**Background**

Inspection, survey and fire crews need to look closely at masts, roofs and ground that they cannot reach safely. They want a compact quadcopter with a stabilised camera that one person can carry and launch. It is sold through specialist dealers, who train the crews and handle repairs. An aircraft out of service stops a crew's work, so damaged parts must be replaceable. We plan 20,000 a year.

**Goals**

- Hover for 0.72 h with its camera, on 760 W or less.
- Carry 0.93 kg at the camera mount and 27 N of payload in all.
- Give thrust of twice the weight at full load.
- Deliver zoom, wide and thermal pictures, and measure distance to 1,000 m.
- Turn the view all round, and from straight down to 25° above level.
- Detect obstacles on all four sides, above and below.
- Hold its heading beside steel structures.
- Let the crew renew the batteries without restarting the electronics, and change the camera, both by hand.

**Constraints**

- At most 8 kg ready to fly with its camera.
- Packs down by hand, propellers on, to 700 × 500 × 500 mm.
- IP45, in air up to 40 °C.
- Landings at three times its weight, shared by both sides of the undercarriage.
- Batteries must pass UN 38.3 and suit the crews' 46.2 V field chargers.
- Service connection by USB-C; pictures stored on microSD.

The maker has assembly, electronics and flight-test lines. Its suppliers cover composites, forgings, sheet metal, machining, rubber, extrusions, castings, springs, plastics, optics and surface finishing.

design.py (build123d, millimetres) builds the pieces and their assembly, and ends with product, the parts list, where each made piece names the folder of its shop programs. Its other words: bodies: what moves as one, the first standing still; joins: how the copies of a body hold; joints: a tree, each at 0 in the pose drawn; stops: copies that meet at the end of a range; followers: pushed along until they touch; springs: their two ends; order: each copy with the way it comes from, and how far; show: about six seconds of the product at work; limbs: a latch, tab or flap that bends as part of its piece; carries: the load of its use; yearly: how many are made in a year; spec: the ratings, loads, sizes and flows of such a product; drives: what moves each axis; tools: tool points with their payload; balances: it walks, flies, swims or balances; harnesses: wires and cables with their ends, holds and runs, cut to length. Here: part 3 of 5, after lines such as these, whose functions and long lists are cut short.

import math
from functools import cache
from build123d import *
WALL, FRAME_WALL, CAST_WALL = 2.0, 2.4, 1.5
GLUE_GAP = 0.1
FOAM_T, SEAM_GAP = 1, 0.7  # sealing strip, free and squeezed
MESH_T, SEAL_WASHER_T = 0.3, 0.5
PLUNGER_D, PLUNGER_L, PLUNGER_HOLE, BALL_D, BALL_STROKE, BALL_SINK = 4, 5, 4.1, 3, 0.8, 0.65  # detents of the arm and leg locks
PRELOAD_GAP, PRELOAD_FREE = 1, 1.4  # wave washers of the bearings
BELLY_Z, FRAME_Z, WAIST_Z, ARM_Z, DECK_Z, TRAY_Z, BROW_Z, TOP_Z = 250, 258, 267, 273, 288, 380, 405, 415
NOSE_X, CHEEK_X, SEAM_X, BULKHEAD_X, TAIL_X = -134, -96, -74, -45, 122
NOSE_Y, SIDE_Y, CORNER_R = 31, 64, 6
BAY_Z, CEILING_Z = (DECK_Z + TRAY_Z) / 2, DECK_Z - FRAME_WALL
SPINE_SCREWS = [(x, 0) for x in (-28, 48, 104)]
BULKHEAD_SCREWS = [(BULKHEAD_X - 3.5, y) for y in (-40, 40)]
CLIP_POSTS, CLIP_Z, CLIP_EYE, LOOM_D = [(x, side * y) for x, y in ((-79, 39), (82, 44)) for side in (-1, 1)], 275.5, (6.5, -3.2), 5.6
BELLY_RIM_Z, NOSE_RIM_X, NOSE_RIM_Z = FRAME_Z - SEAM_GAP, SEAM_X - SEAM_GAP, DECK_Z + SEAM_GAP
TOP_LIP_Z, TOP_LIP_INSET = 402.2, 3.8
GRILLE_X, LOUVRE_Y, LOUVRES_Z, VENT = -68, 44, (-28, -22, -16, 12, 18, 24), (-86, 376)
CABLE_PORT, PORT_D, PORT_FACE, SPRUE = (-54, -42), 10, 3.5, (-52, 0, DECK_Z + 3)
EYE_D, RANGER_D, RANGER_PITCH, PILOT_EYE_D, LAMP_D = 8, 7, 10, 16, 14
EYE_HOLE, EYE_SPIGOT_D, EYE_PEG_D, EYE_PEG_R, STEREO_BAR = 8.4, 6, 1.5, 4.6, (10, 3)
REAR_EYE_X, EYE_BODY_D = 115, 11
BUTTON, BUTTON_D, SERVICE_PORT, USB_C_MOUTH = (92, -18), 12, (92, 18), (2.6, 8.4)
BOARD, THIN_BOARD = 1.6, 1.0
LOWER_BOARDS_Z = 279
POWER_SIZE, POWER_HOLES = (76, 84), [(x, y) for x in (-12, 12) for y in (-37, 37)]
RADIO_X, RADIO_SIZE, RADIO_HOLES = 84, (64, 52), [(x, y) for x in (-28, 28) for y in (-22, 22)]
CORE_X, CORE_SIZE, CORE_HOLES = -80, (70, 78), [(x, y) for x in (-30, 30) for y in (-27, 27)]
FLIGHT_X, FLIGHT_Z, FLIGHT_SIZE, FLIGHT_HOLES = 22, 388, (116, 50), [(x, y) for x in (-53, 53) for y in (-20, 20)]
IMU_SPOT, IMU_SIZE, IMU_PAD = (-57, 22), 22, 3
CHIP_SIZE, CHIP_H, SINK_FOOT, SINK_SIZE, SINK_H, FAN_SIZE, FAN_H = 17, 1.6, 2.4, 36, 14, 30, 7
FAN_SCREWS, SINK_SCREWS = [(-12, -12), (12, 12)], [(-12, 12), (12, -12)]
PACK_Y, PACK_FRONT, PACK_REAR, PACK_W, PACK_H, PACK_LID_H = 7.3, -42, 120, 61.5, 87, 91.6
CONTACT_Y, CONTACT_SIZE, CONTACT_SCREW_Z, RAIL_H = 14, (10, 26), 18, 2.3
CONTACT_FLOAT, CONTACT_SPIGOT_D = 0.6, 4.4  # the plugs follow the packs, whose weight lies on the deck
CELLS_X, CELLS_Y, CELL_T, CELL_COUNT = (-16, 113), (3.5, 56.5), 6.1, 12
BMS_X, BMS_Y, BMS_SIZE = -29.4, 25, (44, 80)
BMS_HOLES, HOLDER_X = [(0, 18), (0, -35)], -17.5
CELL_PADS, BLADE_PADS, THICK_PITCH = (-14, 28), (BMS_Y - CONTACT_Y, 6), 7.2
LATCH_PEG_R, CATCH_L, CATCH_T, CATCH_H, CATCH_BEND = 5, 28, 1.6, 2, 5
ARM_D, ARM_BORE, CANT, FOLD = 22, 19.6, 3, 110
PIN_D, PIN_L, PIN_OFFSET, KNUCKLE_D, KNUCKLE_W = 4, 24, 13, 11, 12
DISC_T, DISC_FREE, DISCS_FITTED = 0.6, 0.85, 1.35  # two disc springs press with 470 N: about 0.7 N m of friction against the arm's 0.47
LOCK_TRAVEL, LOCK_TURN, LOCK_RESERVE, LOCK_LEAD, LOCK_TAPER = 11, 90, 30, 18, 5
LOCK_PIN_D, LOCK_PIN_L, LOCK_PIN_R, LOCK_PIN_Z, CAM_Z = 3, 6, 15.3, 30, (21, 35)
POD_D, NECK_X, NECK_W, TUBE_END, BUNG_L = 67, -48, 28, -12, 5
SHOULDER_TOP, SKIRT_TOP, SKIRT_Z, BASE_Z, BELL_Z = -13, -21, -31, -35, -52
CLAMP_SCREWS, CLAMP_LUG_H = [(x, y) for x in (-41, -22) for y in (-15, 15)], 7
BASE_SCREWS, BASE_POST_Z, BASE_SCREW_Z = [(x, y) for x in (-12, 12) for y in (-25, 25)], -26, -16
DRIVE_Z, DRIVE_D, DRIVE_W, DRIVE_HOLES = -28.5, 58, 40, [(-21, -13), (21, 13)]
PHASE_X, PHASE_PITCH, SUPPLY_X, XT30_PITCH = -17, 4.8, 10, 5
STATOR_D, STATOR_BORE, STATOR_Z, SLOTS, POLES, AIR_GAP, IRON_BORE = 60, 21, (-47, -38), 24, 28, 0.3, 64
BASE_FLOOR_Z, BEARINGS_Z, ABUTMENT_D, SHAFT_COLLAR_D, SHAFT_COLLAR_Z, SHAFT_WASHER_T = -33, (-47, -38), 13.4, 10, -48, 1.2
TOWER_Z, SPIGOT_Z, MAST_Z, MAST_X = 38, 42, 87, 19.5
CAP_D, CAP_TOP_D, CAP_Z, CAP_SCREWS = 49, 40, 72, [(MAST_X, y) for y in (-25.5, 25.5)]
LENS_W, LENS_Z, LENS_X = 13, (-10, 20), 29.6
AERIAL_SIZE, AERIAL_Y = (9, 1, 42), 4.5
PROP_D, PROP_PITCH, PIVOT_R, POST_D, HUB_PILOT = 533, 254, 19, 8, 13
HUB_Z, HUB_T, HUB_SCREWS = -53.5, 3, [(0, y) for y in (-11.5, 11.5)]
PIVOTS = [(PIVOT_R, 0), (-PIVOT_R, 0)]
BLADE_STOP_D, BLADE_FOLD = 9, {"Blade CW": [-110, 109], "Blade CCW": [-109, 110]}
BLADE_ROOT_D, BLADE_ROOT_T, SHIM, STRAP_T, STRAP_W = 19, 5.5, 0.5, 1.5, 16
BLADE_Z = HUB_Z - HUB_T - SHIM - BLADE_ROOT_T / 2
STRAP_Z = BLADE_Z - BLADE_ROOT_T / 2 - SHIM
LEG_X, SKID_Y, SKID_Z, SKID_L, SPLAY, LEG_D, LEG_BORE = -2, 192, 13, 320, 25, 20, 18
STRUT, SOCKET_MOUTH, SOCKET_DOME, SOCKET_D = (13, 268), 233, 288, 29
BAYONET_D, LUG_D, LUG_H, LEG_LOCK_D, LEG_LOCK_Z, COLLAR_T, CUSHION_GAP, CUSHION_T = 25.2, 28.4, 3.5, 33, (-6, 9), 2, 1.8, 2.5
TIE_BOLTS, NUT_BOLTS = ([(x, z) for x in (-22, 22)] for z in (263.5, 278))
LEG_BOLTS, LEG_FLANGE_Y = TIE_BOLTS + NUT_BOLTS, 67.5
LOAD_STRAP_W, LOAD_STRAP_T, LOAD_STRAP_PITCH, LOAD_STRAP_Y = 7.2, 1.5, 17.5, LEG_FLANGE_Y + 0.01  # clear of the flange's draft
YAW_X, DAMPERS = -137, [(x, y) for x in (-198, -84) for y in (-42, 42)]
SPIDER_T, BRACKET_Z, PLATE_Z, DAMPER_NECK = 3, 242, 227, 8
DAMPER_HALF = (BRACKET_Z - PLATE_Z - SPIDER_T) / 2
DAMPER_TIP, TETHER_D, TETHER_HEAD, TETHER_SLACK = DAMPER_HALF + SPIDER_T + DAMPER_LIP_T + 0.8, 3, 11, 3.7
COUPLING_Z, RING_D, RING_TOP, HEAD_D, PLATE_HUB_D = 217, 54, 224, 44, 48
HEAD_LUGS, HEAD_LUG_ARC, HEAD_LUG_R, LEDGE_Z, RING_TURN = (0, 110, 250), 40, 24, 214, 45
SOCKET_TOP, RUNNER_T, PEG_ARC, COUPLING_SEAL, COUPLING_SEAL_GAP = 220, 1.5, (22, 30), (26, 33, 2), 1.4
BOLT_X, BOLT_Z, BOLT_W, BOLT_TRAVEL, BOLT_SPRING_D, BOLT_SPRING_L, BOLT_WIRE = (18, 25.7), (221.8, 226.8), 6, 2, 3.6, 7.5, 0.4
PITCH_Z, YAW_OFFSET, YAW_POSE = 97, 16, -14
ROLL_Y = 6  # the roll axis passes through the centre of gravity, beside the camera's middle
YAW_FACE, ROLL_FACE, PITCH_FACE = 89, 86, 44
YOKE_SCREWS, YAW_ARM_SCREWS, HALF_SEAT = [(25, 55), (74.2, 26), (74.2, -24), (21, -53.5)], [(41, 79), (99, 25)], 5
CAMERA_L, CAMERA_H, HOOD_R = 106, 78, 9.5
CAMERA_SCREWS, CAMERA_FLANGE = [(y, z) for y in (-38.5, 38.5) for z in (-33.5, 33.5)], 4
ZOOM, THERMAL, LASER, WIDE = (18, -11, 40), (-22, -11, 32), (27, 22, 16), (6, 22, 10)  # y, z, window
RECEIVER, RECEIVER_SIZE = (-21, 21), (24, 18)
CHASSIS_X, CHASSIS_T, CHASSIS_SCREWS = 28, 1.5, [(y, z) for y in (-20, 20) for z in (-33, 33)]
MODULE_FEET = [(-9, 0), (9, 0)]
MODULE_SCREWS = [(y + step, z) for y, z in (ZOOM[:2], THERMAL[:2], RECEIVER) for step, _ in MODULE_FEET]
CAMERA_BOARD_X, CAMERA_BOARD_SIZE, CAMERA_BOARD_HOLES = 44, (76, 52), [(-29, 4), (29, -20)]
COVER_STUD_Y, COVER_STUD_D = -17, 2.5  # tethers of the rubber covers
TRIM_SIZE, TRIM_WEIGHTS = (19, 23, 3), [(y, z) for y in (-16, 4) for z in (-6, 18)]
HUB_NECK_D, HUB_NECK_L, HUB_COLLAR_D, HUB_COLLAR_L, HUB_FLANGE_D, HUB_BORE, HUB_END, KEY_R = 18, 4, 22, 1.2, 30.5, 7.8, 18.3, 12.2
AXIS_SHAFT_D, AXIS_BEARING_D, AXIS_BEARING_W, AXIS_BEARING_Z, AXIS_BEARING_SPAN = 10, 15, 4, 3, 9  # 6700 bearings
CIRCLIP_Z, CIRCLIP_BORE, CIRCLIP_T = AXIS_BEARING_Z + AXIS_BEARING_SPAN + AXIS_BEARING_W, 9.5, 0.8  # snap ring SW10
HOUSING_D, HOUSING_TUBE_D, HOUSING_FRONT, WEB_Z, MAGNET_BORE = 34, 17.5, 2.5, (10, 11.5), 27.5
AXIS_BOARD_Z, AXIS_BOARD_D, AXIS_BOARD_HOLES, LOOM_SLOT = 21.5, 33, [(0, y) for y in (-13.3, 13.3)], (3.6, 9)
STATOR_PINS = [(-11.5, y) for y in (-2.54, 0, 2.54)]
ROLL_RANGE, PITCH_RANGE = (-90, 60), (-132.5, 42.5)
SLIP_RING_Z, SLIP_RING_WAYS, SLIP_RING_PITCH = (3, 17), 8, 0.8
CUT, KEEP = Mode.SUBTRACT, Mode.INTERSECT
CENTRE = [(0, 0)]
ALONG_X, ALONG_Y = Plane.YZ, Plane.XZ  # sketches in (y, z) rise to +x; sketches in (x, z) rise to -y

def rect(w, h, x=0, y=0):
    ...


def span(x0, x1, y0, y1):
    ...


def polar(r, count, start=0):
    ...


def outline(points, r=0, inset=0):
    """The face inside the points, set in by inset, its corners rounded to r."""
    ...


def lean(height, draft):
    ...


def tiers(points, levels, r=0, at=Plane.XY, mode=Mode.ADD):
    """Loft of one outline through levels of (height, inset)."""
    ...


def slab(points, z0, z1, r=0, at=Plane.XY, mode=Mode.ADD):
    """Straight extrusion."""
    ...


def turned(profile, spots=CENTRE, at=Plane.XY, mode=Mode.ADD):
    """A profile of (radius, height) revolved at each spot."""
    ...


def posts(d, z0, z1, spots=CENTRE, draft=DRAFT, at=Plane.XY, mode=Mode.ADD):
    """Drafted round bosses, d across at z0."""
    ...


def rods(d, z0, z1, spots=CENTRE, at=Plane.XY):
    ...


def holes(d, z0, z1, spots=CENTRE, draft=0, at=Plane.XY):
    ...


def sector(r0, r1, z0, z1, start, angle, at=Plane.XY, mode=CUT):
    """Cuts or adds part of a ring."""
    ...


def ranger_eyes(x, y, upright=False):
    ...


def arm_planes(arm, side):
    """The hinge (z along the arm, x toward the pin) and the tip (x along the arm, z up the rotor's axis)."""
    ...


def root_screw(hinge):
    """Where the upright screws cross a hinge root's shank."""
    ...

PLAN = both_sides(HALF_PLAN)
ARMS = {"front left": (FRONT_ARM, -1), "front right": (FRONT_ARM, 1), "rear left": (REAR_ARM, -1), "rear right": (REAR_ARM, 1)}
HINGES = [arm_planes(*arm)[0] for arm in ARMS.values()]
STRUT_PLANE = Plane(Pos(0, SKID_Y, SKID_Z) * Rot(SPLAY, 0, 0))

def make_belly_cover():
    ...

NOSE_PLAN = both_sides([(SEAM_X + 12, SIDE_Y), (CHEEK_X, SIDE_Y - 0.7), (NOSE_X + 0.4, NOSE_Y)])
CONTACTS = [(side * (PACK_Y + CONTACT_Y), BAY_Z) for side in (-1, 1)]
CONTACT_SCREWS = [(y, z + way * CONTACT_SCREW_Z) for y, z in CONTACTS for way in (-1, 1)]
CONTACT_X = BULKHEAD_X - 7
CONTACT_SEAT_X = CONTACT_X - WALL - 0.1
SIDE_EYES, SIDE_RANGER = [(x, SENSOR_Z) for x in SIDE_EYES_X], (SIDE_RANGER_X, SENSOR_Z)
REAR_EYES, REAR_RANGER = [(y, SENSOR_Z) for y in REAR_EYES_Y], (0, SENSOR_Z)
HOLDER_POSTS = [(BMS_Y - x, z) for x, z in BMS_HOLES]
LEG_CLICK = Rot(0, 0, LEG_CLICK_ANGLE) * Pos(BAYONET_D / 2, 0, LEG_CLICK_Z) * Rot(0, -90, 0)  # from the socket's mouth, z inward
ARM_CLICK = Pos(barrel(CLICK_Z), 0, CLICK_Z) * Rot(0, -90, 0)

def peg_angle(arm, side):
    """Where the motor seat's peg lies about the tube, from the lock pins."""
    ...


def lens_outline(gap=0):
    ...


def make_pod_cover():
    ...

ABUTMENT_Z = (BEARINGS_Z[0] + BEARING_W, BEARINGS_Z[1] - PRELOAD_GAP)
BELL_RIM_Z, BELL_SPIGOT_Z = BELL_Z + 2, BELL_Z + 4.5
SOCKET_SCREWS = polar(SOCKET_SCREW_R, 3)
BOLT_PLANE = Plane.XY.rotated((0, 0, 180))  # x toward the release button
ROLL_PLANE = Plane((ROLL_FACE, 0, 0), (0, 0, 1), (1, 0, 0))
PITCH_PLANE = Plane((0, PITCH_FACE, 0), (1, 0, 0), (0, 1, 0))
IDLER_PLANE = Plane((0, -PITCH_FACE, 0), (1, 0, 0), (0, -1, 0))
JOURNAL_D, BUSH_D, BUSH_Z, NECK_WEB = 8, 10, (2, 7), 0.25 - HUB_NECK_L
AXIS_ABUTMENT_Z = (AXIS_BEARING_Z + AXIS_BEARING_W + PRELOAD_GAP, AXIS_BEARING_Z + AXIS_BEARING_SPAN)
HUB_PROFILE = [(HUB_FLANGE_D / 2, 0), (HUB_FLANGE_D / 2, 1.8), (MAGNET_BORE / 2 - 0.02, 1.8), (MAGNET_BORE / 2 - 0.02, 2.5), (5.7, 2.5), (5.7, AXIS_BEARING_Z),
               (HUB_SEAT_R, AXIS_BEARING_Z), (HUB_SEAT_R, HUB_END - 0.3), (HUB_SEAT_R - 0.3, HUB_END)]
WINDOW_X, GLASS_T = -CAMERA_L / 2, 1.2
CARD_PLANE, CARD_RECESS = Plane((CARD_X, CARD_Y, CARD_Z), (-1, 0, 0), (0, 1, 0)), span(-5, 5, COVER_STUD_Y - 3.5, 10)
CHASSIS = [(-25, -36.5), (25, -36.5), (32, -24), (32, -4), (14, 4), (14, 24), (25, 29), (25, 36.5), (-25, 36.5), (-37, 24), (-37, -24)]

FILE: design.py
CHASSIS_WINDOWS, CHASSIS_WINDOW_D, CHASSIS_HOLE_D, CHASSIS_R = [ZOOM[:2], THERMAL[:2], RECEIVER, WIDE[:2]], 9, 2.4, 2


@cache
def make_optical_chassis():
    with BuildPart() as chassis:
        slab(CHASSIS, 0, CHASSIS_T, CHASSIS_R)
        holes(CHASSIS_HOLE_D, 0, CHASSIS_T, CHASSIS_SCREWS + MODULE_SCREWS)
        holes(CHASSIS_WINDOW_D, 0, CHASSIS_T, CHASSIS_WINDOWS)
    return chassis.part


# ---------------------------------------------------------------- Bare boards

BOARD_R = 2


def square_board(size, spots=(), d=2.4):
    with BuildPart() as board:
        slab(rect(*size), 0, BOARD, BOARD_R)
        if spots:
            holes(d, 0, BOARD, spots)
    return board.part


@cache
def make_power_board():
    return square_board(POWER_SIZE, POWER_HOLES)


@cache
def make_radio_board():
    return square_board(RADIO_SIZE, RADIO_HOLES)


@cache
def make_flight_board():
    return square_board(FLIGHT_SIZE, FLIGHT_HOLES)


@cache
def make_camera_board():
    return square_board(CAMERA_BOARD_SIZE, [(-y, z) for y, z in CAMERA_BOARD_HOLES])


@cache
def make_battery_board():
    (x, y), (u, v), half = CELL_PADS, BLADE_PADS, THICK_PITCH / 2
    with BuildPart() as board:
        slab(rect(*BMS_SIZE), 0, BOARD, BOARD_R)
        holes(3, 0, BOARD, [(x - half, y), (x + half, y), (u, v - half), (u, v + half)])
        holes(2.4, 0, BOARD, BMS_HOLES)
    return board.part


@cache
def make_core_board():
    with BuildPart() as board:
        slab(rect(*CORE_SIZE), 0, BOARD, BOARD_R)
        holes(3.2, 0, BOARD, CORE_HOLES)
        holes(2.4, 0, BOARD, SINK_SCREWS)
    return board.part


@cache
def make_drive_board():
    with BuildPart() as board:
        rods(DRIVE_D, 0, BOARD)
        slab(rect(DRIVE_D + 2, DRIVE_W), 0, BOARD, mode=KEEP)
        holes(2.4, 0, BOARD, DRIVE_HOLES)
        holes(1.6, 0, BOARD, [(PHASE_X, k * PHASE_PITCH) for k in (-1, 0, 1)])
        holes(1.8, 0, BOARD, [(SUPPLY_X, way * XT30_PITCH / 2) for way in (-1, 1)])
    return board.part


@cache
def make_axis_board():
    with BuildPart() as board:
        rods(AXIS_BOARD_D, 0, THIN_BOARD)
        holes(2.2, 0, THIN_BOARD, AXIS_BOARD_HOLES)
        holes(1, 0, THIN_BOARD, STATOR_PINS)
        with BuildSketch():
            SlotOverall(*reversed(LOOM_SLOT), rotation=90)
        extrude(amount=THIN_BOARD, mode=CUT)
    return board.part


# ---------------------------------------------------------------- Bought parts

@cache
def make_ring(bore, d, length):
    """Tubes, washers and spacers."""
    with BuildPart() as ring:
        turned(span(bore / 2, d / 2, 0, length))
    return ring.part


@cache
def make_snap_ring():
    with BuildPart() as ring:
        sector(CIRCLIP_BORE / 2, 5.95, 0, CIRCLIP_T, 15, 330, mode=Mode.ADD)
    return ring.part


@cache
def make_bearing_ring(bore, d, width):
    with BuildPart() as ring:
        turned(span(bore / 2, d / 2, 0, width))
        chamfer(ring.edges().filter_by(GeomType.CIRCLE), 0.15)
    return ring.part


@cache
def make_wave_washer(bore, d, height, strip=0.2, waves=3):
    rise, count = (height - strip) / 2, 8 * waves
    edges = [Edge.make_spline([(x, y, z + rise * (1 + math.cos(k * math.pi / 4))) for k, (x, y) in enumerate(polar(r, count))], periodic=True)
             for r, z in span(bore / 2, d / 2, 0, strip)]
    with BuildPart() as washer:
        add(Solid(Shell([Face.make_surface_from_curves(a, b) for a, b in zip(edges, edges[1:] + edges[:1])])))
    return washer.part


@cache
def make_disc_spring():
    """At its free height, from its outer rim."""
    with BuildPart() as disc:
        turned([(5, 0), (5, DISC_T), (2.1, DISC_FREE), (2.1, DISC_FREE - DISC_T)])
    return disc.part


@cache
def make_plunger_body():
    """z from the centre of its ball."""
    r, bore, face, floor = PLUNGER_D / 2, BALL_D / 2 + 0.03, BALL_D / 2 - BALL_STROKE - 0.05, -BALL_D / 2 - BALL_STROKE
    with BuildPart() as body:
        turned([(0, face - PLUNGER_L), (r, face - PLUNGER_L), (r, face - 0.3), (r - 0.3, face), (bore - 0.17, face), (bore, 0.2), (bore, floor), (0, floor)])
    return body.part


@cache
def make_plunger_ball():
    with BuildPart() as ball:
        Sphere(BALL_D / 2)
    return ball.part


@cache
def make_dowel(d, length):
    with BuildPart() as dowel:
        rods(d, 0, length)
        chamfer(dowel.edges().filter_by(GeomType.CIRCLE), d / 10)
    return dowel.part


HEADS = {("ISO4762", 2): (3.8, 2), ("ISO4762", 3): (5.5, 3), ("ISO7380", 3): (5.7, 1.65), ("ISO7380", 4): (7.6, 2.2), ("TAPPING", 2.2): (4.2, 1.8), ("TAPPING", 2.9): (5.5, 2.4)}


@cache
def make_screw(standard, d, length):
    head, height = HEADS[standard, d]
    with BuildPart() as screw:
        rods(head, 0, height)
        fillet(screw.edges().sort_by(Axis.Z)[-1], height * (0.1 if standard == "ISO4762" else 0.6))
        rods(d, -length, 0)
        slab(polar(0.4 * d, 6), height / 2, height, mode=CUT)
    return screw.part


@cache
def make_load_strap():
    """Hangs under a leg tie's screw; its lower hole takes the load."""
    with BuildPart() as strap:
        slab(rect(LOAD_STRAP_W, LOAD_STRAP_PITCH + LOAD_STRAP_W), 0, LOAD_STRAP_T, 3)
        holes(3.4, 0, LOAD_STRAP_T, [(0, way * LOAD_STRAP_PITCH / 2) for way in (-1, 1)])
    return strap.part


@cache
def make_lock_nut():
    with BuildPart() as nut:
        with BuildSketch():
            RegularPolygon(5.5 / 2, 6, major_radius=False)
        extrude(amount=2.4)
        posts(5.2, 2.4, 4, draft=14)
        holes(3, 0, 4)
    return nut.part


def wound_core(bore, d, z0, z1, slots, coil, overhang):
    """A stator: yoke, tooth tips and coils of (inner radius, width)."""
    turned(span(bore / 2, coil[0], z0, z1))
    with Locations((0, 0, (z0 + z1) / 2)):
        with PolarLocations((coil[0] + d / 2 - 1.4) / 2, slots):
            Box(d / 2 - 0.6 - coil[0], coil[1], z1 - z0 + 2 * overhang)
        with PolarLocations(d / 2 - 0.8, slots):
            Box(1.2, 0.76 * math.pi * d / slots, z1 - z0)


@cache
def make_motor_stator():
    with BuildPart() as stator:
        wound_core(STATOR_BORE, STATOR_D, *STATOR_Z, SLOTS, (20, 4.6), 1.8)
        rods(1.5, STATOR_Z[1], DRIVE_Z + BOARD + 1, [(PHASE_X, k * PHASE_PITCH) for k in (-1, 0, 1)])  # tinned ends of the windings
    return stator.part


@cache
def make_motor_rotor():
    inner = STATOR_D / 2 + AIR_GAP
    with BuildPart() as rotor:
        turned(span(IRON_BORE / 2, POD_D / 2, BELL_RIM_Z, BASE_Z - 1))
        chamfer(rotor.edges().filter_by(GeomType.CIRCLE), 0.3)
        with Locations((0, 0, sum(STATOR_Z) / 2)), PolarLocations(inner + 1, POLES):
            Box(2, 5.4, STATOR_Z[1] - STATOR_Z[0])
    return rotor.part


@cache
def make_axis_stator():
    with BuildPart() as stator:
        wound_core(HOUSING_TUBE_D, MAGNET_BORE - 0.5, 4, WEB_Z[0] - 1, 12, (9.8, 4), 0.8)
        turned(span(HOUSING_TUBE_D / 2, 9.6, 8, WEB_Z[0]))
        slab(rect(2, 7, STATOR_PINS[1][0]), 9, WEB_Z[0] - 0.1)
        rods(0.9, 9, AXIS_BOARD_Z + THIN_BOARD + 0.8, STATOR_PINS)
    return stator.part


@cache
def make_slip_ring_body():
    with BuildPart() as body:
        rods(HUB_BORE - GLUE_GAP, *SLIP_RING_Z)
        holes(3.05, SLIP_RING_Z[0] + 2, SLIP_RING_Z[1])
    return body.part


@cache
def make_slip_ring_spindle():
    """Its tang stands in the slot of the axis board."""
    with BuildPart() as spindle:
        rods(3, SLIP_RING_Z[0] + 2, SLIP_RING_Z[1] + 0.2)
        slab(rect(LOOM_SLOT[0] - GLUE_GAP, SLIP_RING_WAYS * SLIP_RING_PITCH), SLIP_RING_Z[1] + 0.2, AXIS_BOARD_Z + THIN_BOARD + 2.5, 0.5)
    return spindle.part


def lens_barrel(d, length, spots=CENTRE):
    r = d / 2
    turned([(0, 0), (r, 0), (r, length), (0.8 * r, length), (0.65 * r, length - 0.8), (0.35 * r, length - 0.4), (0, length - 0.3)], spots)


SENSOR_DEPTH, PILOT_DEPTH, EYE_DEPTH, FRONT_EYE_DEPTH, REAR_EYE_DEPTH = 6, 14, 6.3, 24, 9


@cache
def make_stereo_camera(depth):
    """z from the face that lies on its bar."""
    with BuildPart() as camera:
        rods(EYE_BODY_D, 0, depth)
        lens_barrel(EYE_D, depth + 3)
        rods(EYE_SPIGOT_D - 0.02, -STEREO_BAR[1], 0)
        rods(EYE_PEG_D - 0.02, -2, 0, [(EYE_PEG_R, 0)])
    return camera.part


@cache
def make_infrared_ranger():
    with BuildPart() as ranger:
        slab(rect(20, 10), -SENSOR_DEPTH, 0, 2)
        lens_barrel(RANGER_D, 3, ranger_eyes(0, 0))
    return ranger.part


@cache
def make_pilot_camera():
    with BuildPart() as camera:
        slab(rect(21, 21), -PILOT_DEPTH, 0, 2)
        lens_barrel(PILOT_EYE_D, 4)
    return camera.part


@cache
def make_beacon():
    with BuildPart() as lamp:
        rods(LAMP_D, 0, 7)
        fillet(lamp.edges().sort_by(Axis.Z)[-1], 3.5)
        rods(LAMP_D + 3, -SENSOR_DEPTH, 0)
    return lamp.part


@cache
def make_power_button():
    with BuildPart() as button:
        turned([(0, -SENSOR_DEPTH), (7.5, -SENSOR_DEPTH), (7.5, 0), (BUTTON_D / 2, 0), (BUTTON_D / 2, 2.6), (BUTTON_D / 2 - 1, 3.2), (0, 3.2)])
    return button.part


@cache
def make_service_socket():
    with BuildPart() as socket:
        slab(rect(10, 16), -SENSOR_DEPTH, 0, 1)
        slab(rect(6, 12), 0, WALL, 2)
        slab(rect(*USB_C_MOUTH), WALL - 6.2, WALL, 1.2, mode=CUT)
    return socket.part

@cache
def make_block(w, h, length, r=0):
    """Chips, modules and pads."""
    with BuildPart() as block:
        slab(rect(w, h), 0, length, r)
    return block.part


@cache
def make_disc(d, thickness=GLASS_T):
    with BuildPart() as disc:
        rods(d, 0, thickness)
    return disc.part


@cache
def make_fan():
    with BuildPart() as fan:
        slab(rect(FAN_SIZE, FAN_SIZE), 0, FAN_H, 2.5)
        holes(FAN_SIZE - 2, 0, FAN_H)
        rods(14, 0, FAN_H - 0.5)
        slab(rect(FAN_SIZE - 1, 2), 0, 1)
        with Locations((0, 0, 4)), PolarLocations(10, 7):
            Box(7, 5, 0.6, rotation=(40, 0, 0))
        holes(2.4, 0, FAN_H, FAN_SCREWS + SINK_SCREWS)
    return fan.part


@cache
def make_cell_stack():
    with BuildPart() as stack:
        for k in range(CELL_COUNT):
            z = (k - CELL_COUNT / 2) * CELL_T
            tiers(span(*CELLS_X, *CELLS_Y), [(z, 0.8), (z + 0.8, 0), (z + CELL_T - 0.8, 0), (z + CELL_T, 0.8)])
    return stack.part


@cache
def make_battery_socket():
    with BuildPart() as socket:
        slab(rect(11, 27), 0, 8.5, 1)
        slab(rect(7.2, 23.2), 2, 8.5, 1, mode=CUT)
    return socket.part


@cache
def make_battery_plug():
    """z rearward from the face of its flange."""
    with BuildPart() as plug:
        slab(rect(10, 2 * CONTACT_SCREW_Z + 10), -WALL, 0, 2)
        slab(rect(*CONTACT_SIZE), 0, 9.8, 1)
        tiers(rect(7, 23), [(9.8, 0), (17.3, 0), (18.8, 1)], 1)
        holes(CONTACT_SPIGOT_D + 2 * CONTACT_FLOAT, -WALL, 0, [(0, -CONTACT_SCREW_Z), (0, CONTACT_SCREW_Z)])
    return plug.part


@cache
def make_contact_gasket(rim=5, thickness=5):
    with BuildPart() as gasket:
        extrude(outline(rect(*CONTACT_SIZE), 1, -rim), thickness)
        slab(rect(*CONTACT_SIZE), 0, thickness, 1, mode=CUT)
    return gasket.part


@cache
def make_top_seal():
    with BuildPart() as seal:
        for inset, mode in ((TOP_LIP_INSET - 1.7, Mode.ADD), (TOP_LIP_INSET + 0.3, CUT)):
            tiers(PLAN, [(TOP_LIP_Z, inset), (TOP_LIP_Z + 2.5, inset)], CORNER_R, mode=mode)
    return seal.part


SQUEEZE = (FOAM_T - SEAM_GAP) / 2


@cache
def make_belly_seal():
    rim = make_belly_cover().faces().filter_by(Plane.XY).filter_by_position(Axis.Z, BELLY_RIM_Z - 0.01, BELLY_RIM_Z + 0.01)
    with BuildPart() as seal:
        extrude([Pos(0, 0, -SQUEEZE) * face for face in rim], FOAM_T, dir=(0, 0, 1))
    return seal.part


@cache
def make_nose_seal():
    with BuildPart() as seal:
        slab(NOSE_PLAN, DECK_Z - SQUEEZE, BROW_Z, CORNER_R)
        tiers(NOSE_PLAN, [(FRAME_Z, WALL), (BROW_Z, WALL)], CORNER_R, mode=CUT)
        slab(span(SEAM_X + SQUEEZE, 0, -70, 70), FRAME_Z, BROW_Z, mode=CUT)
        slab(span(NOSE_X, NOSE_RIM_X - SQUEEZE, -70, 70), NOSE_RIM_Z + SQUEEZE, BROW_Z, mode=CUT)
    return seal.part


@cache
def make_pod_seal():
    """Along both sides of the pod's joint, and over the lens."""
    rim = make_pod_cover().faces().filter_by(Plane.XY).group_by(Axis.Z)[0]
    with BuildPart() as seal:
        slab(lens_outline(SEAM_GAP + SQUEEZE), LENS_X, POD_D / 2 - 1, at=ALONG_X)
        slab(lens_outline(-SQUEEZE), LENS_X, POD_D, at=ALONG_X, mode=CUT)
        extrude([Pos(0, 0, SQUEEZE) * face for face in rim], FOAM_T, dir=(0, 0, -1))
        slab(span(TUBE_END - 6, POD_D, -POD_D, POD_D), -SQUEEZE, TOWER_Z, mode=KEEP)
    return seal.part


@cache
def make_drive_pad():
    """Leads the switches' heat into the motor base, and closes the slot round the phase leads."""
    with BuildPart() as filler:
        slab(span(PHASE_X - 10, PHASE_X + 5.5, -9, 9), BASE_FLOOR_Z - 0.5, DRIVE_Z, 1)
        holes(1.5, BASE_FLOOR_Z - 0.5, DRIVE_Z, [(PHASE_X, k * PHASE_PITCH) for k in (-1, 0, 1)])
    return filler.part


@cache
def make_tether_pin():
    """Through a damper, from its middle; the head hangs clear until the rubber tears or pulls out."""
    r, head, tip = TETHER_D / 2, -DAMPER_TIP - TETHER_SLACK, DAMPER_TIP + 1.7
    with BuildPart() as pin:
        turned([(0, head - 1.2), (TETHER_HEAD / 2, head - 1.2), (TETHER_HEAD / 2, head), (r, head), (r, tip - 0.5), (r - 0.5, tip), (0, tip)])
    return pin.part


@cache
def make_satellite_antenna():
    with BuildPart() as antenna:
        turned([(0, 0), (18, 0), (18, 3), (13, 3), (13, 25), (0, 25)])
    return antenna.part


@cache
def make_payload_port():
    """z outward from the inside of its panel."""
    with BuildPart() as port:
        turned([(0, -SENSOR_DEPTH), (6.5, -SENSOR_DEPTH), (6.5, 0), (PORT_D / 2, 0), (PORT_D / 2, PORT_FACE), (4, PORT_FACE), (4, -2.5), (0, -2.5)])
    return port.part


@cache
def make_cable_plug():
    with BuildPart() as plug:
        turned([(0, -2), (4, -2), (4, PORT_FACE), (5, PORT_FACE), (5, 9), (4.2, 9), (4, 14), (2.6, 19), (0, 19)])
    return plug.part


@cache
def make_cable_clip():
    """About its screw, hanging under z = 0."""
    with BuildPart() as clip:
        slab(span(-3, 3, -3, CLIP_EYE[0]), -1.6, 0)
        rods(LOOM_D + 1.5, -3, 3, [CLIP_EYE], ALONG_X)
        holes(LOOM_D, -3, 3, [CLIP_EYE], at=ALONG_X)
        holes(2.4, -1.6, 0)
    return clip.part


@cache
def make_payload_contacts():
    """z from the coupling's face."""
    with BuildPart() as contacts:
        slab(rect(12, 20), 0, SOCKET_TOP - COUPLING_Z, 1)
        slab(rect(15, 23), SOCKET_TOP - COUPLING_Z, 6, 2)
        slab(rect(8.6, 16.6), 0, 2.2, 1, mode=CUT)
    return contacts.part


@cache
def make_payload_plug():
    with BuildPart() as plug:
        rods(HEAD_D - 2.4, -2, 0)
        slab(span(-HEAD_D, 1.8 - HEAD_D / 2, -9, 9), -2, 0, mode=CUT)
        tiers(rect(8, 16), [(0, 0), (1.6, 0), (2.2, 0.5)], 1)
    return plug.part


MODULE_L = CHASSIS_X - WINDOW_X - 3


@cache
def make_zoom_camera():
    with BuildPart() as camera:
        slab(rect(28, 28), 0, 56, 3)
        turned([(0, 56), (13, 56), (18.5, 60), (18.5, MODULE_L), (17, MODULE_L), (15, MODULE_L - 3), (8, MODULE_L - 1.4), (0, MODULE_L - 1)])
        holes(2, 0, 5, MODULE_FEET)
    return camera.part


@cache
def make_thermal_camera():
    with BuildPart() as camera:
        slab(rect(26, 26), 0, 50, 2)
        lens_barrel(24, MODULE_L)
        holes(2, 0, 5, MODULE_FEET)
    return camera.part


@cache
def make_wide_camera():
    with BuildPart() as camera:
        slab(rect(13, 13), 0, 30, 1)
        lens_barrel(9, MODULE_L)
    return camera.part


@cache
def make_rangefinder():
    """About its receiver; a bridge under the wide camera carries the laser."""
    laser = (RECEIVER[0] - LASER[0], LASER[1] - RECEIVER[1])
    with BuildPart() as finder:
        slab(rect(*RECEIVER_SIZE), 0, MODULE_L, 2)
        slab(span(laser[0], 0, -9, -5), 52, 72)
        rods(14, 48, MODULE_L, [laser])
        holes(2, 0, 5, MODULE_FEET)
    return finder.part


# ---------------------------------------------------------------- Where each copy stands, and how it gets there

PLACES, BODIES = {}, {"airframe": []}
JOINS, JOINTS, STOPS, DRIVES, FOLLOWERS, LIMBS, SPRINGS = [], [], [], [], [], [], []
UP, DOWN, FORE, AFT, LEFT, RIGHT = (0, 0, 1), (0, 0, -1), (-1, 0, 0), (1, 0, 0), (0, -1, 0), (0, 1, 0)
FLIP, QUARTER = Rot(180, 0, 0), Rot(0, 0, 90)


def point(frame, *p):
    return [round(v, 3) for v in (frame * Pos(*p)).position]


def heading(frame, way):
    return [round(v, 6) for v in (frame * Pos(*way)).position - frame.position]


def spotted(spots, z, way=1, at=Plane.XY):
    """Places on a face, their z pointing along the plane's normal or against it."""
    return [at.location * Pos(x, y, z) * (FLIP if way < 0 else Location()) for x, y in spots]


class Stage:
    """A sub-assembly in its own frame: records its copies' places, bodies, joins and order."""

    def __init__(self, name, frame=Location(), body="airframe"):
        self.name, self.frame, self.body, self.steps = name, frame, body, []

    def copy(self, piece, place=Location(), body=None, **joins):
        PLACES.setdefault(piece, []).append(self.frame * place)
        name = f"{piece}-{len(PLACES[piece])}"
        BODIES.setdefault(body or self.body, []).append(name)
        JOINS.extend([name, other, how] for how, others in joins.items() for other in ([others] if isinstance(others, str) else others))
        return name

    def step(self, names, way, travel=40, **more):
        self.steps.append({"put": list(names), **({"from": heading(self.frame, way), "travel": travel} if way else {}), **more})

    def put(self, piece, place=Location(), way=None, travel=40, body=None, **joins):
        names = [self.copy(piece, p, body, **joins) for p in (place if isinstance(place, list) else [place])]
        self.step(names, way, travel)
        return names if isinstance(place, list) else names[0]

    def screws(self, piece, spots, z, way=1, at=Plane.XY, body=None):
        return self.put(piece, spotted(spots, z, way, at), tuple(at.z_dir * way), 25, body)

    def sealed_screws(self, piece, spots, z, way=1, at=Plane.XY):
        self.screws("Sealing washer", spots, z, way, at)
        self.screws(piece, spots, z + way * SEAL_WASHER_T, way, at)

    def take(self, other, way=None, travel=60, **more):
        self.steps.append({"group": other.name, "steps": other.steps})
        self.step([f"@{other.name}"], way, travel, **more)

    def bearing(self, piece, z, shaft, fixed, turning):
        """Pressed onto its shaft by the inner ring; the outer ring, which is returned, is a sliding fit."""
        rings = [self.copy(f"{piece} outer ring", Pos(0, 0, z), fixed), self.copy(f"{piece} inner ring", Pos(0, 0, z), turning, press=shaft)]
        self.step(rings, UP)
        return rings[0]

    def detent(self, body, click, holder, track):
        """A ball plunger bonded into the holder; the click's z points into the track."""
        name, place = f"{body} detent", click * Pos(0, 0, BALL_SINK - BALL_D / 2)
        parts = [self.copy("Plunger body", place, body, glue=holder), self.copy("Plunger ball", place, name)]
        self.step(parts, heading(place, DOWN), 10)
        joint(name, "slide", body, name, self.frame * place, DOWN, range=[0, BALL_STROKE])
        FOLLOWERS.append({"joint": name, "between": [parts[1], track], "toward": -1})

    def cover(self, piece, place, shell, **more):
        """A rubber cover that folds open on its strap."""
        name = self.put(piece, place, heading(place, UP), 15, snap=shell)
        root = COVER_STUD_Y + 4
        LIMBS.append({"name": piece.lower(), "of": name, "box": [[-8, root, -4], [8, 10, 6]], "at": point(self.frame * place, 0, root, 0.8), "axis": heading(self.frame * place, AFT), "range": [0, 100], **more})


def joint(name, kind, on, moves, frame, axis=UP, **more):
    JOINTS.append({"name": name, "type": kind, "on": on, "moves": moves, "at": point(frame, 0, 0, 0), "axis": heading(frame, axis), **more})


def build_motor(name, tip, arm, spin):
    rotor = f"{name} rotor"
    bell = Stage(f"{name} bell", tip * spin, rotor)
    cup = bell.put("Motor bell")
    shaft = bell.put("Motor shaft", way=UP, press=cup)
    magnets = bell.put("Motor rotor", way=UP, glue=cup)
    lower = bell.bearing("Rotor bearing", BEARINGS_Z[0], shaft, arm, rotor)
    motor = Stage(f"{name} motor", tip, arm)
    base = motor.put("Motor base", glue=lower)
    stator = motor.put("Motor stator", way=DOWN, glue=base)
    motor.take(bell, DOWN)
    # The screw clamps both inner rings and their spacer on the collar; the outer rings are bonded under the wave washer's preload, and the thrust goes into the shoulder.
    motor.put("Bearing spacer", Pos(0, 0, ABUTMENT_Z[0]), UP, body=rotor)
    motor.put("Rotor bearing spring", Pos(0, 0, ABUTMENT_Z[1] - (PRELOAD_FREE - PRELOAD_GAP) / 2), UP)
    JOINS.append([motor.bearing("Rotor bearing", BEARINGS_Z[1], shaft, arm, rotor), base, "glue"])
    motor.put("Shaft washer", Pos(0, 0, BASE_FLOOR_Z), UP, body=rotor)
    motor.screws("Button screw M4x8", CENTRE, BASE_FLOOR_Z + SHAFT_WASHER_T, body=rotor)
    motor.put("Drive pad", way=UP, glue=base)
    motor.put("Drive board", Pos(0, 0, DRIVE_Z), UP, solder=stator)
    motor.screws("Cap screw M2x6", DRIVE_HOLES, DRIVE_Z + BOARD)
    joint(rotor, "hinge", arm, rotor, tip * Pos(0, 0, sum(STATOR_Z) / 2))
    DRIVES.append({"joint": rotor, "by": [stator, magnets], "rated": 0.8, "peak": 1.6, "speed": 30000})  # about 23 and 45 N of thrust
    return motor


def build_arm(name, hinge, tip, length, spin):
    body, pin = f"{name} arm", Pos(PIN_OFFSET, 0, 0)
    arm = Stage(body, hinge, body)
    fitting = arm.put("Arm fitting")
    tube = arm.put(f"{name.split()[0].title()} arm tube", Rot(0, 0, 180 * (peg_angle(*ARMS[name]) < 0)), UP, glue=fitting)
    for way in (-1, 1):
        arm.put("Lock pin", spotted([(0, LOCK_PIN_Z)], way * (LOCK_PIN_R - LOCK_PIN_L), way, ALONG_X), (way, 0, 0), 10, press=fitting)
    sleeve = arm.copy("Lock sleeve", body=f"{name} sleeve")
    arm.step([sleeve], UP, length, turn={"at": point(hinge, 0, 0, 0), "axis": heading(hinge, UP), "angle": LOCK_TURN})
    arm.detent(f"{name} sleeve", ARM_CLICK, sleeve, fitting)
    collar = arm.put("Stop ring", Pos(0, 0, CAM_Z[1] + LOCK_TRAVEL), UP, length, glue=fitting)
    arm.frame = tip
    seat = arm.put("Motor seat", way=DOWN, glue=tube)
    arm.take(build_motor(name, tip, body, spin), DOWN)
    arm.screws("Cap screw M3x16", BASE_SCREWS, BASE_SCREW_Z)
    lamp = Stage(f"{name} lamp", tip, body)
    lens = lamp.put("Lamp lens")
    lamp.put("Status lamp", ALONG_X.location * Pos(0, sum(LENS_Z) / 2, LENS_X - 0.5), FORE, glue=lens)
    arm.take(lamp, UP)
    JOINS.append([lens, seat, "glue"])
    unlocked = {f"{name} lock.turn": LOCK_TURN}
    stowed = unlocked | {f"{name} lock.slide": LOCK_TRAVEL}
    for other in ARMS:
        if ARMS[other][1] == ARMS[name][1]:
            outward = math.copysign(STOWED_ANGLE, TIPS[other].origin.X * TIPS[other].origin.Y)
            stowed |= {f"{other} blade 1": 85, f"{other} blade 2": -85, f"{other} rotor": round(90 + outward - SPINS[other].orientation.Z)}
    joint(f"{name} fold", "hinge", "airframe", body, hinge * pin, RIGHT, range=[0, FOLD], after=stowed, holds_by=[sleeve, sleeve.replace("Lock sleeve", "Hinge root")])
    joint(f"{name} lock", "turn-slide", body, f"{name} sleeve", hinge * Pos(0, 0, CAM_Z[0]), range={"slide": [0, LOCK_TRAVEL], "turn": [0, LOCK_TURN]}, after=unlocked,
          holds_by=FOLLOWERS[-1]["between"])
    STOPS.append({"joint": f"{name} lock.slide", "at": LOCK_TRAVEL, "between": [sleeve, collar]})
    return arm, fitting, tube


def close_pod(main, name, tip, tube):
    body, front = f"{name} arm", name.startswith("front")
    top = Stage(f"{name} pod top", tip, body)
    cover = top.put("Pod cover", clamp=tube)
    top.put("Pod seal", way=DOWN, glue=cover)
    top.put("Link antenna", Pos(MAST_X, AERIAL_Y, TOWER_Z - 2 if front else SPIGOT_Z - AERIAL_SIZE[2] - 0.2), UP, 50, glue=cover)
    if front:
        top.put("Antenna mast", way=UP, travel=60, glue=cover)
    else:
        tray = top.put("Antenna tray", way=UP, glue=cover)
        top.put("Satellite antenna", Pos(MAST_X, 0, SPIGOT_Z), UP, glue=tray)
        top.put("Antenna cap", way=UP)
        top.screws("Tapping screw 2.2x9.5", CAP_SCREWS, TOWER_Z + 1, -1)
    main.frame = tip
    bung = main.copy("Tube bung", ALONG_X.offset(TUBE_END - BUNG_L).location, body, press=tube)
    main.step([bung], None, path=[heading(tip, (12, 0, 0)), heading(tip, (0, 0, 35))])
    main.take(top, UP)
    main.screws("Cap screw M3x12", CLAMP_SCREWS, CLAMP_LUG_H, body=body)


STOWED_ANGLE = 36


def fit_propeller(main, name, frame, blade_piece):
    rotor = f"{name} rotor"
    prop = Stage(f"{name} propeller", frame, rotor)
    hub = prop.put("Propeller hub")
    prop.put("Blade washer", spotted(PIVOTS, HUB_Z - HUB_T - SHIM), DOWN)
    for k in (1, 2):
        root, body = Rot(0, 0, 180 * (k - 1)) * Pos(PIVOT_R, 0, 0), f"{name} blade {k}"
        wing = prop.put(blade_piece, root * Pos(0, 0, BLADE_Z), DOWN, body=body)
        spring = prop.put("Blade spring", root * Pos(0, 0, STRAP_Z), DOWN)
        joint(body, "hinge", rotor, body, frame * root * Pos(0, 0, BLADE_Z), range=BLADE_FOLD[blade_piece], holds_by=[spring, wing])
        STOPS.extend({"joint": body, "at": angle, "between": [wing, hub]} for angle in BLADE_FOLD[blade_piece])
    prop.put("Hub strap", Pos(0, 0, STRAP_Z - STRAP_T), DOWN)
    prop.screws("Button screw M4x10", PIVOTS, STRAP_Z - STRAP_T, -1)
    main.frame = frame
    main.take(prop, DOWN, 30)
    main.screws("Button screw M3x8", HUB_SCREWS, HUB_Z - HUB_T, -1, body=rotor)


def fit_leg(main, side, frame):
    strut, body, ring = frame * STRUT_PLANE.location, f"{side} leg", f"{side} leg lock"
    leg, mouth = Stage(body, strut, body), Pos(0, 0, SOCKET_MOUTH)
    tee = leg.put("Skid tee")
    skid = leg.put("Skid tube", ALONG_X.location * Pos(0, 0, 4 - SKID_L / 2), AFT, 200, glue=tee)
    for way in (-1, 1):
        leg.put("Skid end", spotted(CENTRE, way * (SKID_L / 2 - 4), way, ALONG_X), (way, 0, 0), press=skid)
    tube = leg.put("Strut tube", Pos(0, 0, STRUT[0]), UP, glue=tee)
    main.frame = strut
    main.put("Leg ferrule", mouth, DOWN, body=body, glue=tube)
    main.put("Leg cushion", mouth * Pos(0, 0, -COLLAR_T - (CUSHION_GAP + CUSHION_T) / 2), DOWN, body=body)
    lock = main.copy("Leg lock", mouth, ring)
    main.step([lock], DOWN, turn={"at": point(strut, 0, 0, 0), "axis": heading(strut, UP), "angle": -90})
    main.detent(ring, mouth * LEG_CLICK, lock, lock.replace("lock", "socket"))
    main.take(leg, DOWN, 70)
    joint(body, "slide", "airframe", body, strut * mouth, DOWN, range=[0, STRUT[1] - SOCKET_MOUTH + 3], after={ring: -90}, comes_out=True, lifted=True,
          holds_by=[lock, lock.replace("lock", "socket")])
    joint(ring, "hinge", body, ring, strut * mouth, range=[-90, 0], holds_by=FOLLOWERS[-1]["between"])


def build_cartridge(name, frame, parent, child):
    """The load hangs by the snap ring and the rear bearing on the housing's shoulder; the outer rings are bonded under the wave washer's preload."""
    rotor = Stage(f"{name} rotor", frame * Rot(0, 0, 90 + YAW_POSE if name == "yaw" else 0), child)
    hub = rotor.put("Axis hub")
    rotor.put("Key pin", Pos(0, KEY_R, -3.2), DOWN, press=hub)
    front = rotor.bearing("Axis bearing", AXIS_BEARING_Z, hub, parent, child)
    magnets = rotor.put("Axis rotor", Pos(0, 0, HUB_PROFILE[1][1]), UP, glue=hub)
    unit = Stage(f"{name} cartridge", frame, parent)
    housing = unit.put("Axis housing", glue=front)
    stator = unit.put("Axis stator", way=DOWN, glue=housing)
    unit.put("Axis bearing spring", Pos(0, 0, AXIS_ABUTMENT_Z[0] - (PRELOAD_FREE + PRELOAD_GAP) / 2), DOWN)
    unit.take(rotor, DOWN)
    JOINS.append([unit.bearing("Axis bearing", AXIS_ABUTMENT_Z[1], hub, parent, child), housing, "glue"])
    unit.put("Snap ring", Pos(0, 0, CIRCLIP_Z), UP, body=child, snap=hub)
    unit.put("Encoder magnet", Pos(0, 0, CIRCLIP_Z + CIRCLIP_T), UP, body=child, glue=hub)
    if name == "yaw":
        unit.step([unit.copy("Slip ring body", body=child, glue=hub), unit.copy("Slip ring spindle")], UP)
    unit.put("Axis board", Pos(0, 0, AXIS_BOARD_Z + THIN_BOARD) * FLIP, UP, solder=stator)
    unit.screws("Cap screw M2x5", AXIS_BOARD_HOLES, AXIS_BOARD_Z + THIN_BOARD)
    DRIVES.append({"joint": name, "by": [stator, magnets], "rated": 0.06, "peak": 0.12, "speed": 90})
    return unit, housing, hub


GIMBAL = Pos(YAW_X, 0, PITCH_Z) * Rot(0, 0, YAW_POSE) * Pos(-YAW_OFFSET, 0, 0)
CRADLE = GIMBAL * Pos(0, -ROLL_Y, 0)
YAW_FRAME, ROLL_FRAME, PITCH_FRAME = Pos(YAW_X, 0, PITCH_Z + YAW_FACE), GIMBAL * ROLL_PLANE.location, CRADLE * PITCH_PLANE.location
FACING_FORE = Plane((0, 0, 0), (0, -1, 0), (-1, 0, 0)).location


def build_camera():
    camera = Stage("camera", CRADLE, "camera")
    rear = camera.put("Camera rear")
    camera.put("Trim weight", spotted(TRIM_WEIGHTS, CAMERA_L / 2 - CAST_WALL, -1, ALONG_X), FORE, 60, glue=rear)
    camera.put("Camera board", Pos(CAMERA_BOARD_X, 0, 0) * FACING_FORE, FORE, 60)
    camera.screws("Cap screw M2x6", CAMERA_BOARD_HOLES, CAMERA_BOARD_X - BOARD, -1, ALONG_X)
    optics = Stage("optics", CRADLE, "camera")
    chassis = optics.put("Optical chassis", ALONG_X.offset(CHASSIS_X).location)
    for piece, window, joins in (("Zoom camera", ZOOM, {}), ("Thermal camera", THERMAL, {}), ("Wide camera", WIDE, {"glue": chassis}), ("Rangefinder", RECEIVER, {})):
        optics.put(piece, Pos(CHASSIS_X, *window[:2]) * FACING_FORE, FORE, 80, **joins)
    optics.screws("Cap screw M2x5", MODULE_SCREWS, CHASSIS_X + CHASSIS_T, 1, ALONG_X)
    camera.take(optics, FORE)
    camera.put("Cap screw M2x6", spotted(CHASSIS_SCREWS, CHASSIS_X, -1, ALONG_X), FORE, 80)
    unit, housing, hub = build_cartridge("pitch", PITCH_FRAME, "yoke", "camera")
    camera.take(unit, FORE, 80)
    JOINS.append([hub, rear, "glue"])
    camera.put("Pitch pivot", IDLER_PLANE.location, FORE, 80, glue=rear)
    front = Stage("camera front", CRADLE, "camera")
    shell = front.put("Camera front")
    for piece, window in (("Zoom window", ZOOM), ("Thermal window", THERMAL), ("Laser window", LASER), ("Wide window", WIDE), ("Receiver window", RECEIVER)):
        front.put(piece, Pos(WINDOW_X, *window[:2]) * FACING_FORE, FORE, glue=shell)
    camera.take(front, FORE, 70)
    camera.screws("Cap screw M2x8", CAMERA_SCREWS, CAMERA_FLANGE, 1, ALONG_X)
    camera.cover("Card cover", CARD_PLANE.location, rear, after={"pitch": -90})
    bush = camera.put("Pitch bush", IDLER_PLANE.offset(BUSH_Z[0]).location, LEFT, body="yoke")
    return camera, [housing, bush]


def build_payload():
    """Each cartridge is bonded into one half of its link; the other half is a screwed cover."""
    camera, ends = build_camera()
    roll, roll_housing, roll_hub = build_cartridge("roll", ROLL_FRAME, "yaw arm", "yoke")
    yaw, yaw_housing, yaw_hub = build_cartridge("yaw", YAW_FRAME, "gimbal head", "yaw arm")
    coupling = Stage("coupling", YAW_FRAME, "gimbal head")
    head = coupling.put("Gimbal head", glue=yaw_housing)
    coupling.take(yaw, UP)
    coupling.put("Payload plug", Pos(0, 0, COUPLING_Z - PITCH_Z - YAW_FACE), UP, glue=head)
    gimbal = Stage("gimbal", CRADLE, "yoke")
    gimbal.put("Yoke lower", glue=[*ends, roll_hub])
    gimbal.take(camera, UP, 80)
    gimbal.take(roll, UP)
    gimbal.put("Yoke upper", way=UP, travel=60)
    gimbal.screws("Cap screw M2x10", YOKE_SCREWS, HALF_SEAT)
    gimbal.frame, gimbal.body = GIMBAL, "yaw arm"
    gimbal.put("Yaw arm left", way=LEFT, travel=90, glue=[roll_housing, yaw_hub])
    gimbal.take(coupling, RIGHT)
    gimbal.put("Yaw arm right", way=RIGHT, travel=90)
    gimbal.screws("Cap screw M2x10", YAW_ARM_SCREWS, -HALF_SEAT, -1, ALONG_Y)
    joint("payload", "slide", "airframe", "gimbal head", Pos(YAW_X, 0, COUPLING_Z), DOWN, range=[0, 10], after={"payload lock": RING_TURN, "payload release": BOLT_TRAVEL}, comes_out=True,
          holds_by=["Payload ring-1", head])
    joint("yaw", "hinge", "gimbal head", "yaw arm", YAW_FRAME, range=[-320 - YAW_POSE, 320 - YAW_POSE])  # on a slip ring, so it needs no stop
    for name, on, moves, frame, travel, between in (("roll", "yaw arm", "yoke", ROLL_FRAME, ROLL_RANGE, ["Yoke upper-1", roll_housing]),
                                                    ("pitch", "yoke", "camera", PITCH_FRAME, PITCH_RANGE, ["Camera front-1", ends[0]])):
        joint(name, "hinge", on, moves, frame, range=list(travel))
        STOPS.extend({"joint": name, "at": angle, "between": between} for angle in travel)
    return gimbal


def build_mount():
    mount, middle = Stage("damped mount"), BRACKET_Z - DAMPER_HALF
    axis = Pos(YAW_X, 0, 0)
    bolt = axis * BOLT_PLANE.location
    seat = bolt * ALONG_X.location * Pos(0, sum(BOLT_Z) / 2, BOLT_X[0] - BOLT_SPRING_L)
    socket = mount.put("Payload socket", axis)
    mount.put("Payload contacts", axis * Pos(0, 0, COUPLING_Z), UP, glue=socket)
    mount.put("Coupling seal", axis * Pos(0, 0, COUPLING_Z + COUPLING_SEAL_GAP - COUPLING_SEAL[2]), DOWN, glue=socket)
    ring = mount.put("Payload ring", axis, UP, body="payload ring")
    button = mount.put("Release button", bolt, UP, body="release button")
    spring = mount.put("Release spring", seat, UP)
    SPRINGS.append({"copy": spring, "from": ["airframe", point(seat, 0, 0, 0)], "to": ["release button", point(seat, 0, 0, BOLT_SPRING_L)]})
    joint("payload release", "slide", "airframe", "release button", seat * Pos(0, 0, BOLT_SPRING_L), DOWN, range=[0, BOLT_TRAVEL])
    joint("payload lock", "hinge", "airframe", "payload ring", axis * Pos(0, 0, COUPLING_Z), range=[0, RING_TURN], after={"payload release": BOLT_TRAVEL}, holds_by=[button, ring])
    STOPS.extend({"joint": "payload lock", "at": angle, "between": [ring, socket]} for angle in (0, RING_TURN))
    plate = mount.put("Damped plate", way=UP)
    mount.screws("Button screw M3x8", [(YAW_X + x, y) for x, y in SOCKET_SCREWS], PLATE_Z + SPIDER_T)
    dampers = mount.put("Damper", spotted(DAMPERS, middle), UP, snap=plate)
    mount.put("Gimbal bracket", way=UP, snap=dampers)
    for damper, spot in zip(dampers, DAMPERS):
        pin = mount.put("Tether pin", Pos(*spot, middle), DOWN, press=damper)
        mount.put("Tether clip", Pos(*spot, middle + DAMPER_TIP), UP, clamp=pin)
    return mount


PACKS = {"left": Pos(0, -PACK_Y, BAY_Z) * FLIP, "right": Pos(0, PACK_Y, BAY_Z)}
BMS_PLACE = Pos(BMS_X, BMS_Y, 0) * FACING_FORE


def build_battery(side):
    body = f"{side} battery"
    pack = Stage(body, PACKS[side], body)
    case = pack.put("Battery case")
    control = Stage(f"{body} board", PACKS[side], body)
    board = control.put("Battery board", BMS_PLACE, glue=case)
    control.put("Battery socket", BMS_PLACE * Pos(BMS_Y - CONTACT_Y, 0, BOARD), FORE, solder=board)
    core, middle = Stage(f"{body} core", PACKS[side], body), sum(CELLS_X) / 2  # wired on the bench, then lowered into the case
    cells = core.put("Cell stack")
    for way in (-1, 1):
        core.put("Cell pad", spotted([(middle + x, 27) for x in (-32, 32)], way * (CELL_COUNT * CELL_T / 2 - 1), way), (0, 0, way), glue=cells)
    core.put("Cell pad", ALONG_X.location * Pos(27, 0, CELLS_X[1] - 1) * QUARTER, AFT, glue=cells)
    core.put("Cell bed", spotted([(middle, 0)], 0.5 - CELLS_Y[1], -1, ALONG_Y), RIGHT, glue=[cells, case])
    core.put("Cell liner", spotted([(middle + x, 0) for x in (-45, 0, 45)], -CELLS_Y[0] - 0.25, 1, ALONG_Y), LEFT, glue=cells)
    liner = core.put("Cell liner", spotted([(18, 0)], CELLS_X[0] + 0.25, -1, ALONG_X), FORE, glue=cells)
    core.put("Cell holder", way=FORE, glue=liner)
    core.take(control, FORE)
    core.screws("Tapping screw 2.2x6.5", HOLDER_POSTS, BMS_X - BOARD, -1, ALONG_X)
    pack.take(core, LEFT, 70)
    pack.put("Battery lid", way=LEFT, weld=case)
    joint(body, "slide", "airframe", body, PACKS[side], AFT, range=[0, PACK_REAR - PACK_FRONT], after={"latch catch": CATCH_BEND, "battery latch": 90}, comes_out=True)
    return pack


def fit_sensors(stage, name, shell, face, way, at, eyes, ranger, upright=False, lamps=()):
    """Bonds the modules that look one way into their seats in a shell."""
    inward, ((a, b), level) = tuple(at.z_dir * -way), eyes
    piece, depth = {"front": ("Front stereo camera", FRONT_EYE_DEPTH), "rear": ("Rear stereo camera", REAR_EYE_DEPTH)}.get(name, ("Stereo camera", EYE_DEPTH))
    first, second = (at.from_local_coords((*spot, level - way * depth)) for spot in (a, b))
    stereo = Stage(f"{name} stereo pair", Plane((first + second) / 2, second - first, at.z_dir * way).location)
    beam = stereo.put(f"{'Side' if name in LEGS else name.title()} stereo bar", Pos(0, 0, -STEREO_BAR[1]))
    names = stereo.put(piece, [Rot(0, 0, turn) * Pos(-math.dist(a, b) / 2, 0, 0) for turn in (0, 180)], UP, glue=[beam, shell])
    names.append(stage.put("Infrared ranger", spotted([ranger], face, way, at)[0] * (QUARTER if upright else Location()), inward, 12, glue=shell))
    names += stage.put("Beacon", spotted(lamps, face, way, at), inward, glue=shell) if lamps else []
    if stage.name == "aircraft":  # lowered into the tray, then pushed outward
        stage.take(stereo, path=[list(at.z_dir * -way * (11.5 if name == "rear" else 3.6)), [0, 0, 30]])
    else:
        stage.take(stereo, inward)
    SENSORS[name] = names


POWER_PLACE, RADIO_PLACE = Pos(0, 0, LOWER_BOARDS_Z) * FLIP, Pos(RADIO_X, 0, LOWER_BOARDS_Z) * FLIP
CORE_PLACE, FLIGHT_PLACE = Pos(CORE_X, 0, BAY_Z) * FACING_FORE, Pos(FLIGHT_X, 0, FLIGHT_Z)
LEGS = {"right": Pos(LEG_X, 0, 0), "left": Pos(LEG_X, 0, 0) * Rot(0, 0, 180)}
PROPELLERS = {"front left": ("Blade CW", 106), "front right": ("Blade CCW", 50), "rear left": ("Blade CCW", 50), "rear right": ("Blade CW", 45)}
TIPS = {name: arm_planes(*arm)[1] for name, arm in ARMS.items()}
SPINS = {name: Rot(0, 0, round(PROPELLERS[name][1] - math.degrees(math.atan2(tip.x_dir.Y, tip.x_dir.X)))) for name, tip in TIPS.items()}
SENSORS = {}

def build_body(main):
    frame = main.put("Frame")
    for hinge in HINGES:
        main.put("Hinge root", hinge.location, tuple(hinge.z_dir), glue=frame)
    main.screws("Washer M3", map(root_screw, HINGES), DECK_Z)
    main.screws("Button screw M3x8", map(root_screw, HINGES), DECK_Z + 0.5)
    for main.frame in LEGS.values():
        main.put("Leg socket", way=RIGHT)
        main.screws("Button screw M3x12", NUT_BOLTS, -LEG_FLANGE_Y, -1, ALONG_Y)
        main.put("Lock nut M3", [ALONG_Y.location * Pos(x, z, FRAME_WALL + lean(z - FRAME_Z, 0.85) - SIDE_Y) for x, z in NUT_BOLTS], LEFT, 8)
    main.frame = Location()
    bulkhead = main.put("Bulkhead", way=UP, glue=frame)  # bedded in sealant at both ends
    main.put("Louvre mesh", spotted([(y, BAY_Z + sum(LOUVRES_Z) / len(LOUVRES_Z)) for y in (-LOUVRE_Y, LOUVRE_Y)], BULKHEAD_X, at=ALONG_X), AFT, 170, glue=bulkhead)
    main.put("Spine", way=UP)
    main.screws("Tapping screw 2.9x9.5", BULKHEAD_SCREWS + SPINE_SCREWS, CEILING_Z, -1)
    main.put("Battery plug", spotted(CONTACTS, CONTACT_X, at=ALONG_X), FORE, 70)
    main.screws("Plug washer", CONTACT_SCREWS, CONTACT_SEAT_X, -1, ALONG_X)
    main.screws("Tapping screw 2.2x6.5", CONTACT_SCREWS, CONTACT_SEAT_X - 0.8, -1, ALONG_X)
    main.put("Contact gasket", spotted(CONTACTS, BULKHEAD_X - 0.5, at=ALONG_X), AFT, 170, glue=bulkhead)
    for piece, place, spots in (("Power board", POWER_PLACE, POWER_HOLES), ("Radio board", RADIO_PLACE, RADIO_HOLES)):
        main.put(piece, place, DOWN)
        main.screws("Tapping screw 2.2x6.5", spots, BOARD, at=Plane(place))
    core = Stage("core", CORE_PLACE)
    board = core.put("Core board")
    chip = core.put("Vision processor", Pos(0, 0, BOARD), UP, solder=board)
    core.put("Processor pad", Pos(0, 0, BOARD + CHIP_H), UP, glue=chip)
    core.put("Heat sink", Pos(0, 0, BOARD), UP)
    core.screws("Cap screw M2x6", SINK_SCREWS, 0, -1)
    core.put("Fan", Pos(0, 0, BOARD + SINK_H), UP)
    core.screws("Cap screw M2x12", FAN_SCREWS, BOARD + SINK_H + FAN_H)
    main.take(core, FORE)
    main.screws("Tapping screw 2.9x9.5", CORE_HOLES, BOARD, at=Plane(CORE_PLACE))
    tray = main.put("Top tray", way=UP, glue=bulkhead)
    main.screws("Tapping screw 2.9x9.5", BULKHEAD_SCREWS + SPINE_SCREWS, TRAY_Z + WALL)
    for name, face, way, at, eyes, ranger in (("left", SIDE_Y, 1, ALONG_Y, SIDE_EYES, SIDE_RANGER), ("right", SIDE_Y, -1, ALONG_Y, SIDE_EYES, SIDE_RANGER), ("rear", TAIL_X, 1, ALONG_X, REAR_EYES, REAR_RANGER)):
        inside = way * (face - WALL - 0.65)
        fit_sensors(main, name, tray, inside, way, at, (eyes, REAR_EYE_X if name == "rear" else inside), ranger)
    cushion = main.put("Inertial pad", Pos(*IMU_SPOT, TRAY_Z + WALL), UP, glue=tray)
    main.put("Inertial module", Pos(*IMU_SPOT, TRAY_Z + WALL + IMU_PAD), UP, glue=cushion)
    main.put("Flight board", FLIGHT_PLACE, UP)
    main.screws("Tapping screw 2.2x6.5", FLIGHT_HOLES, BOARD, at=Plane(FLIGHT_PLACE))
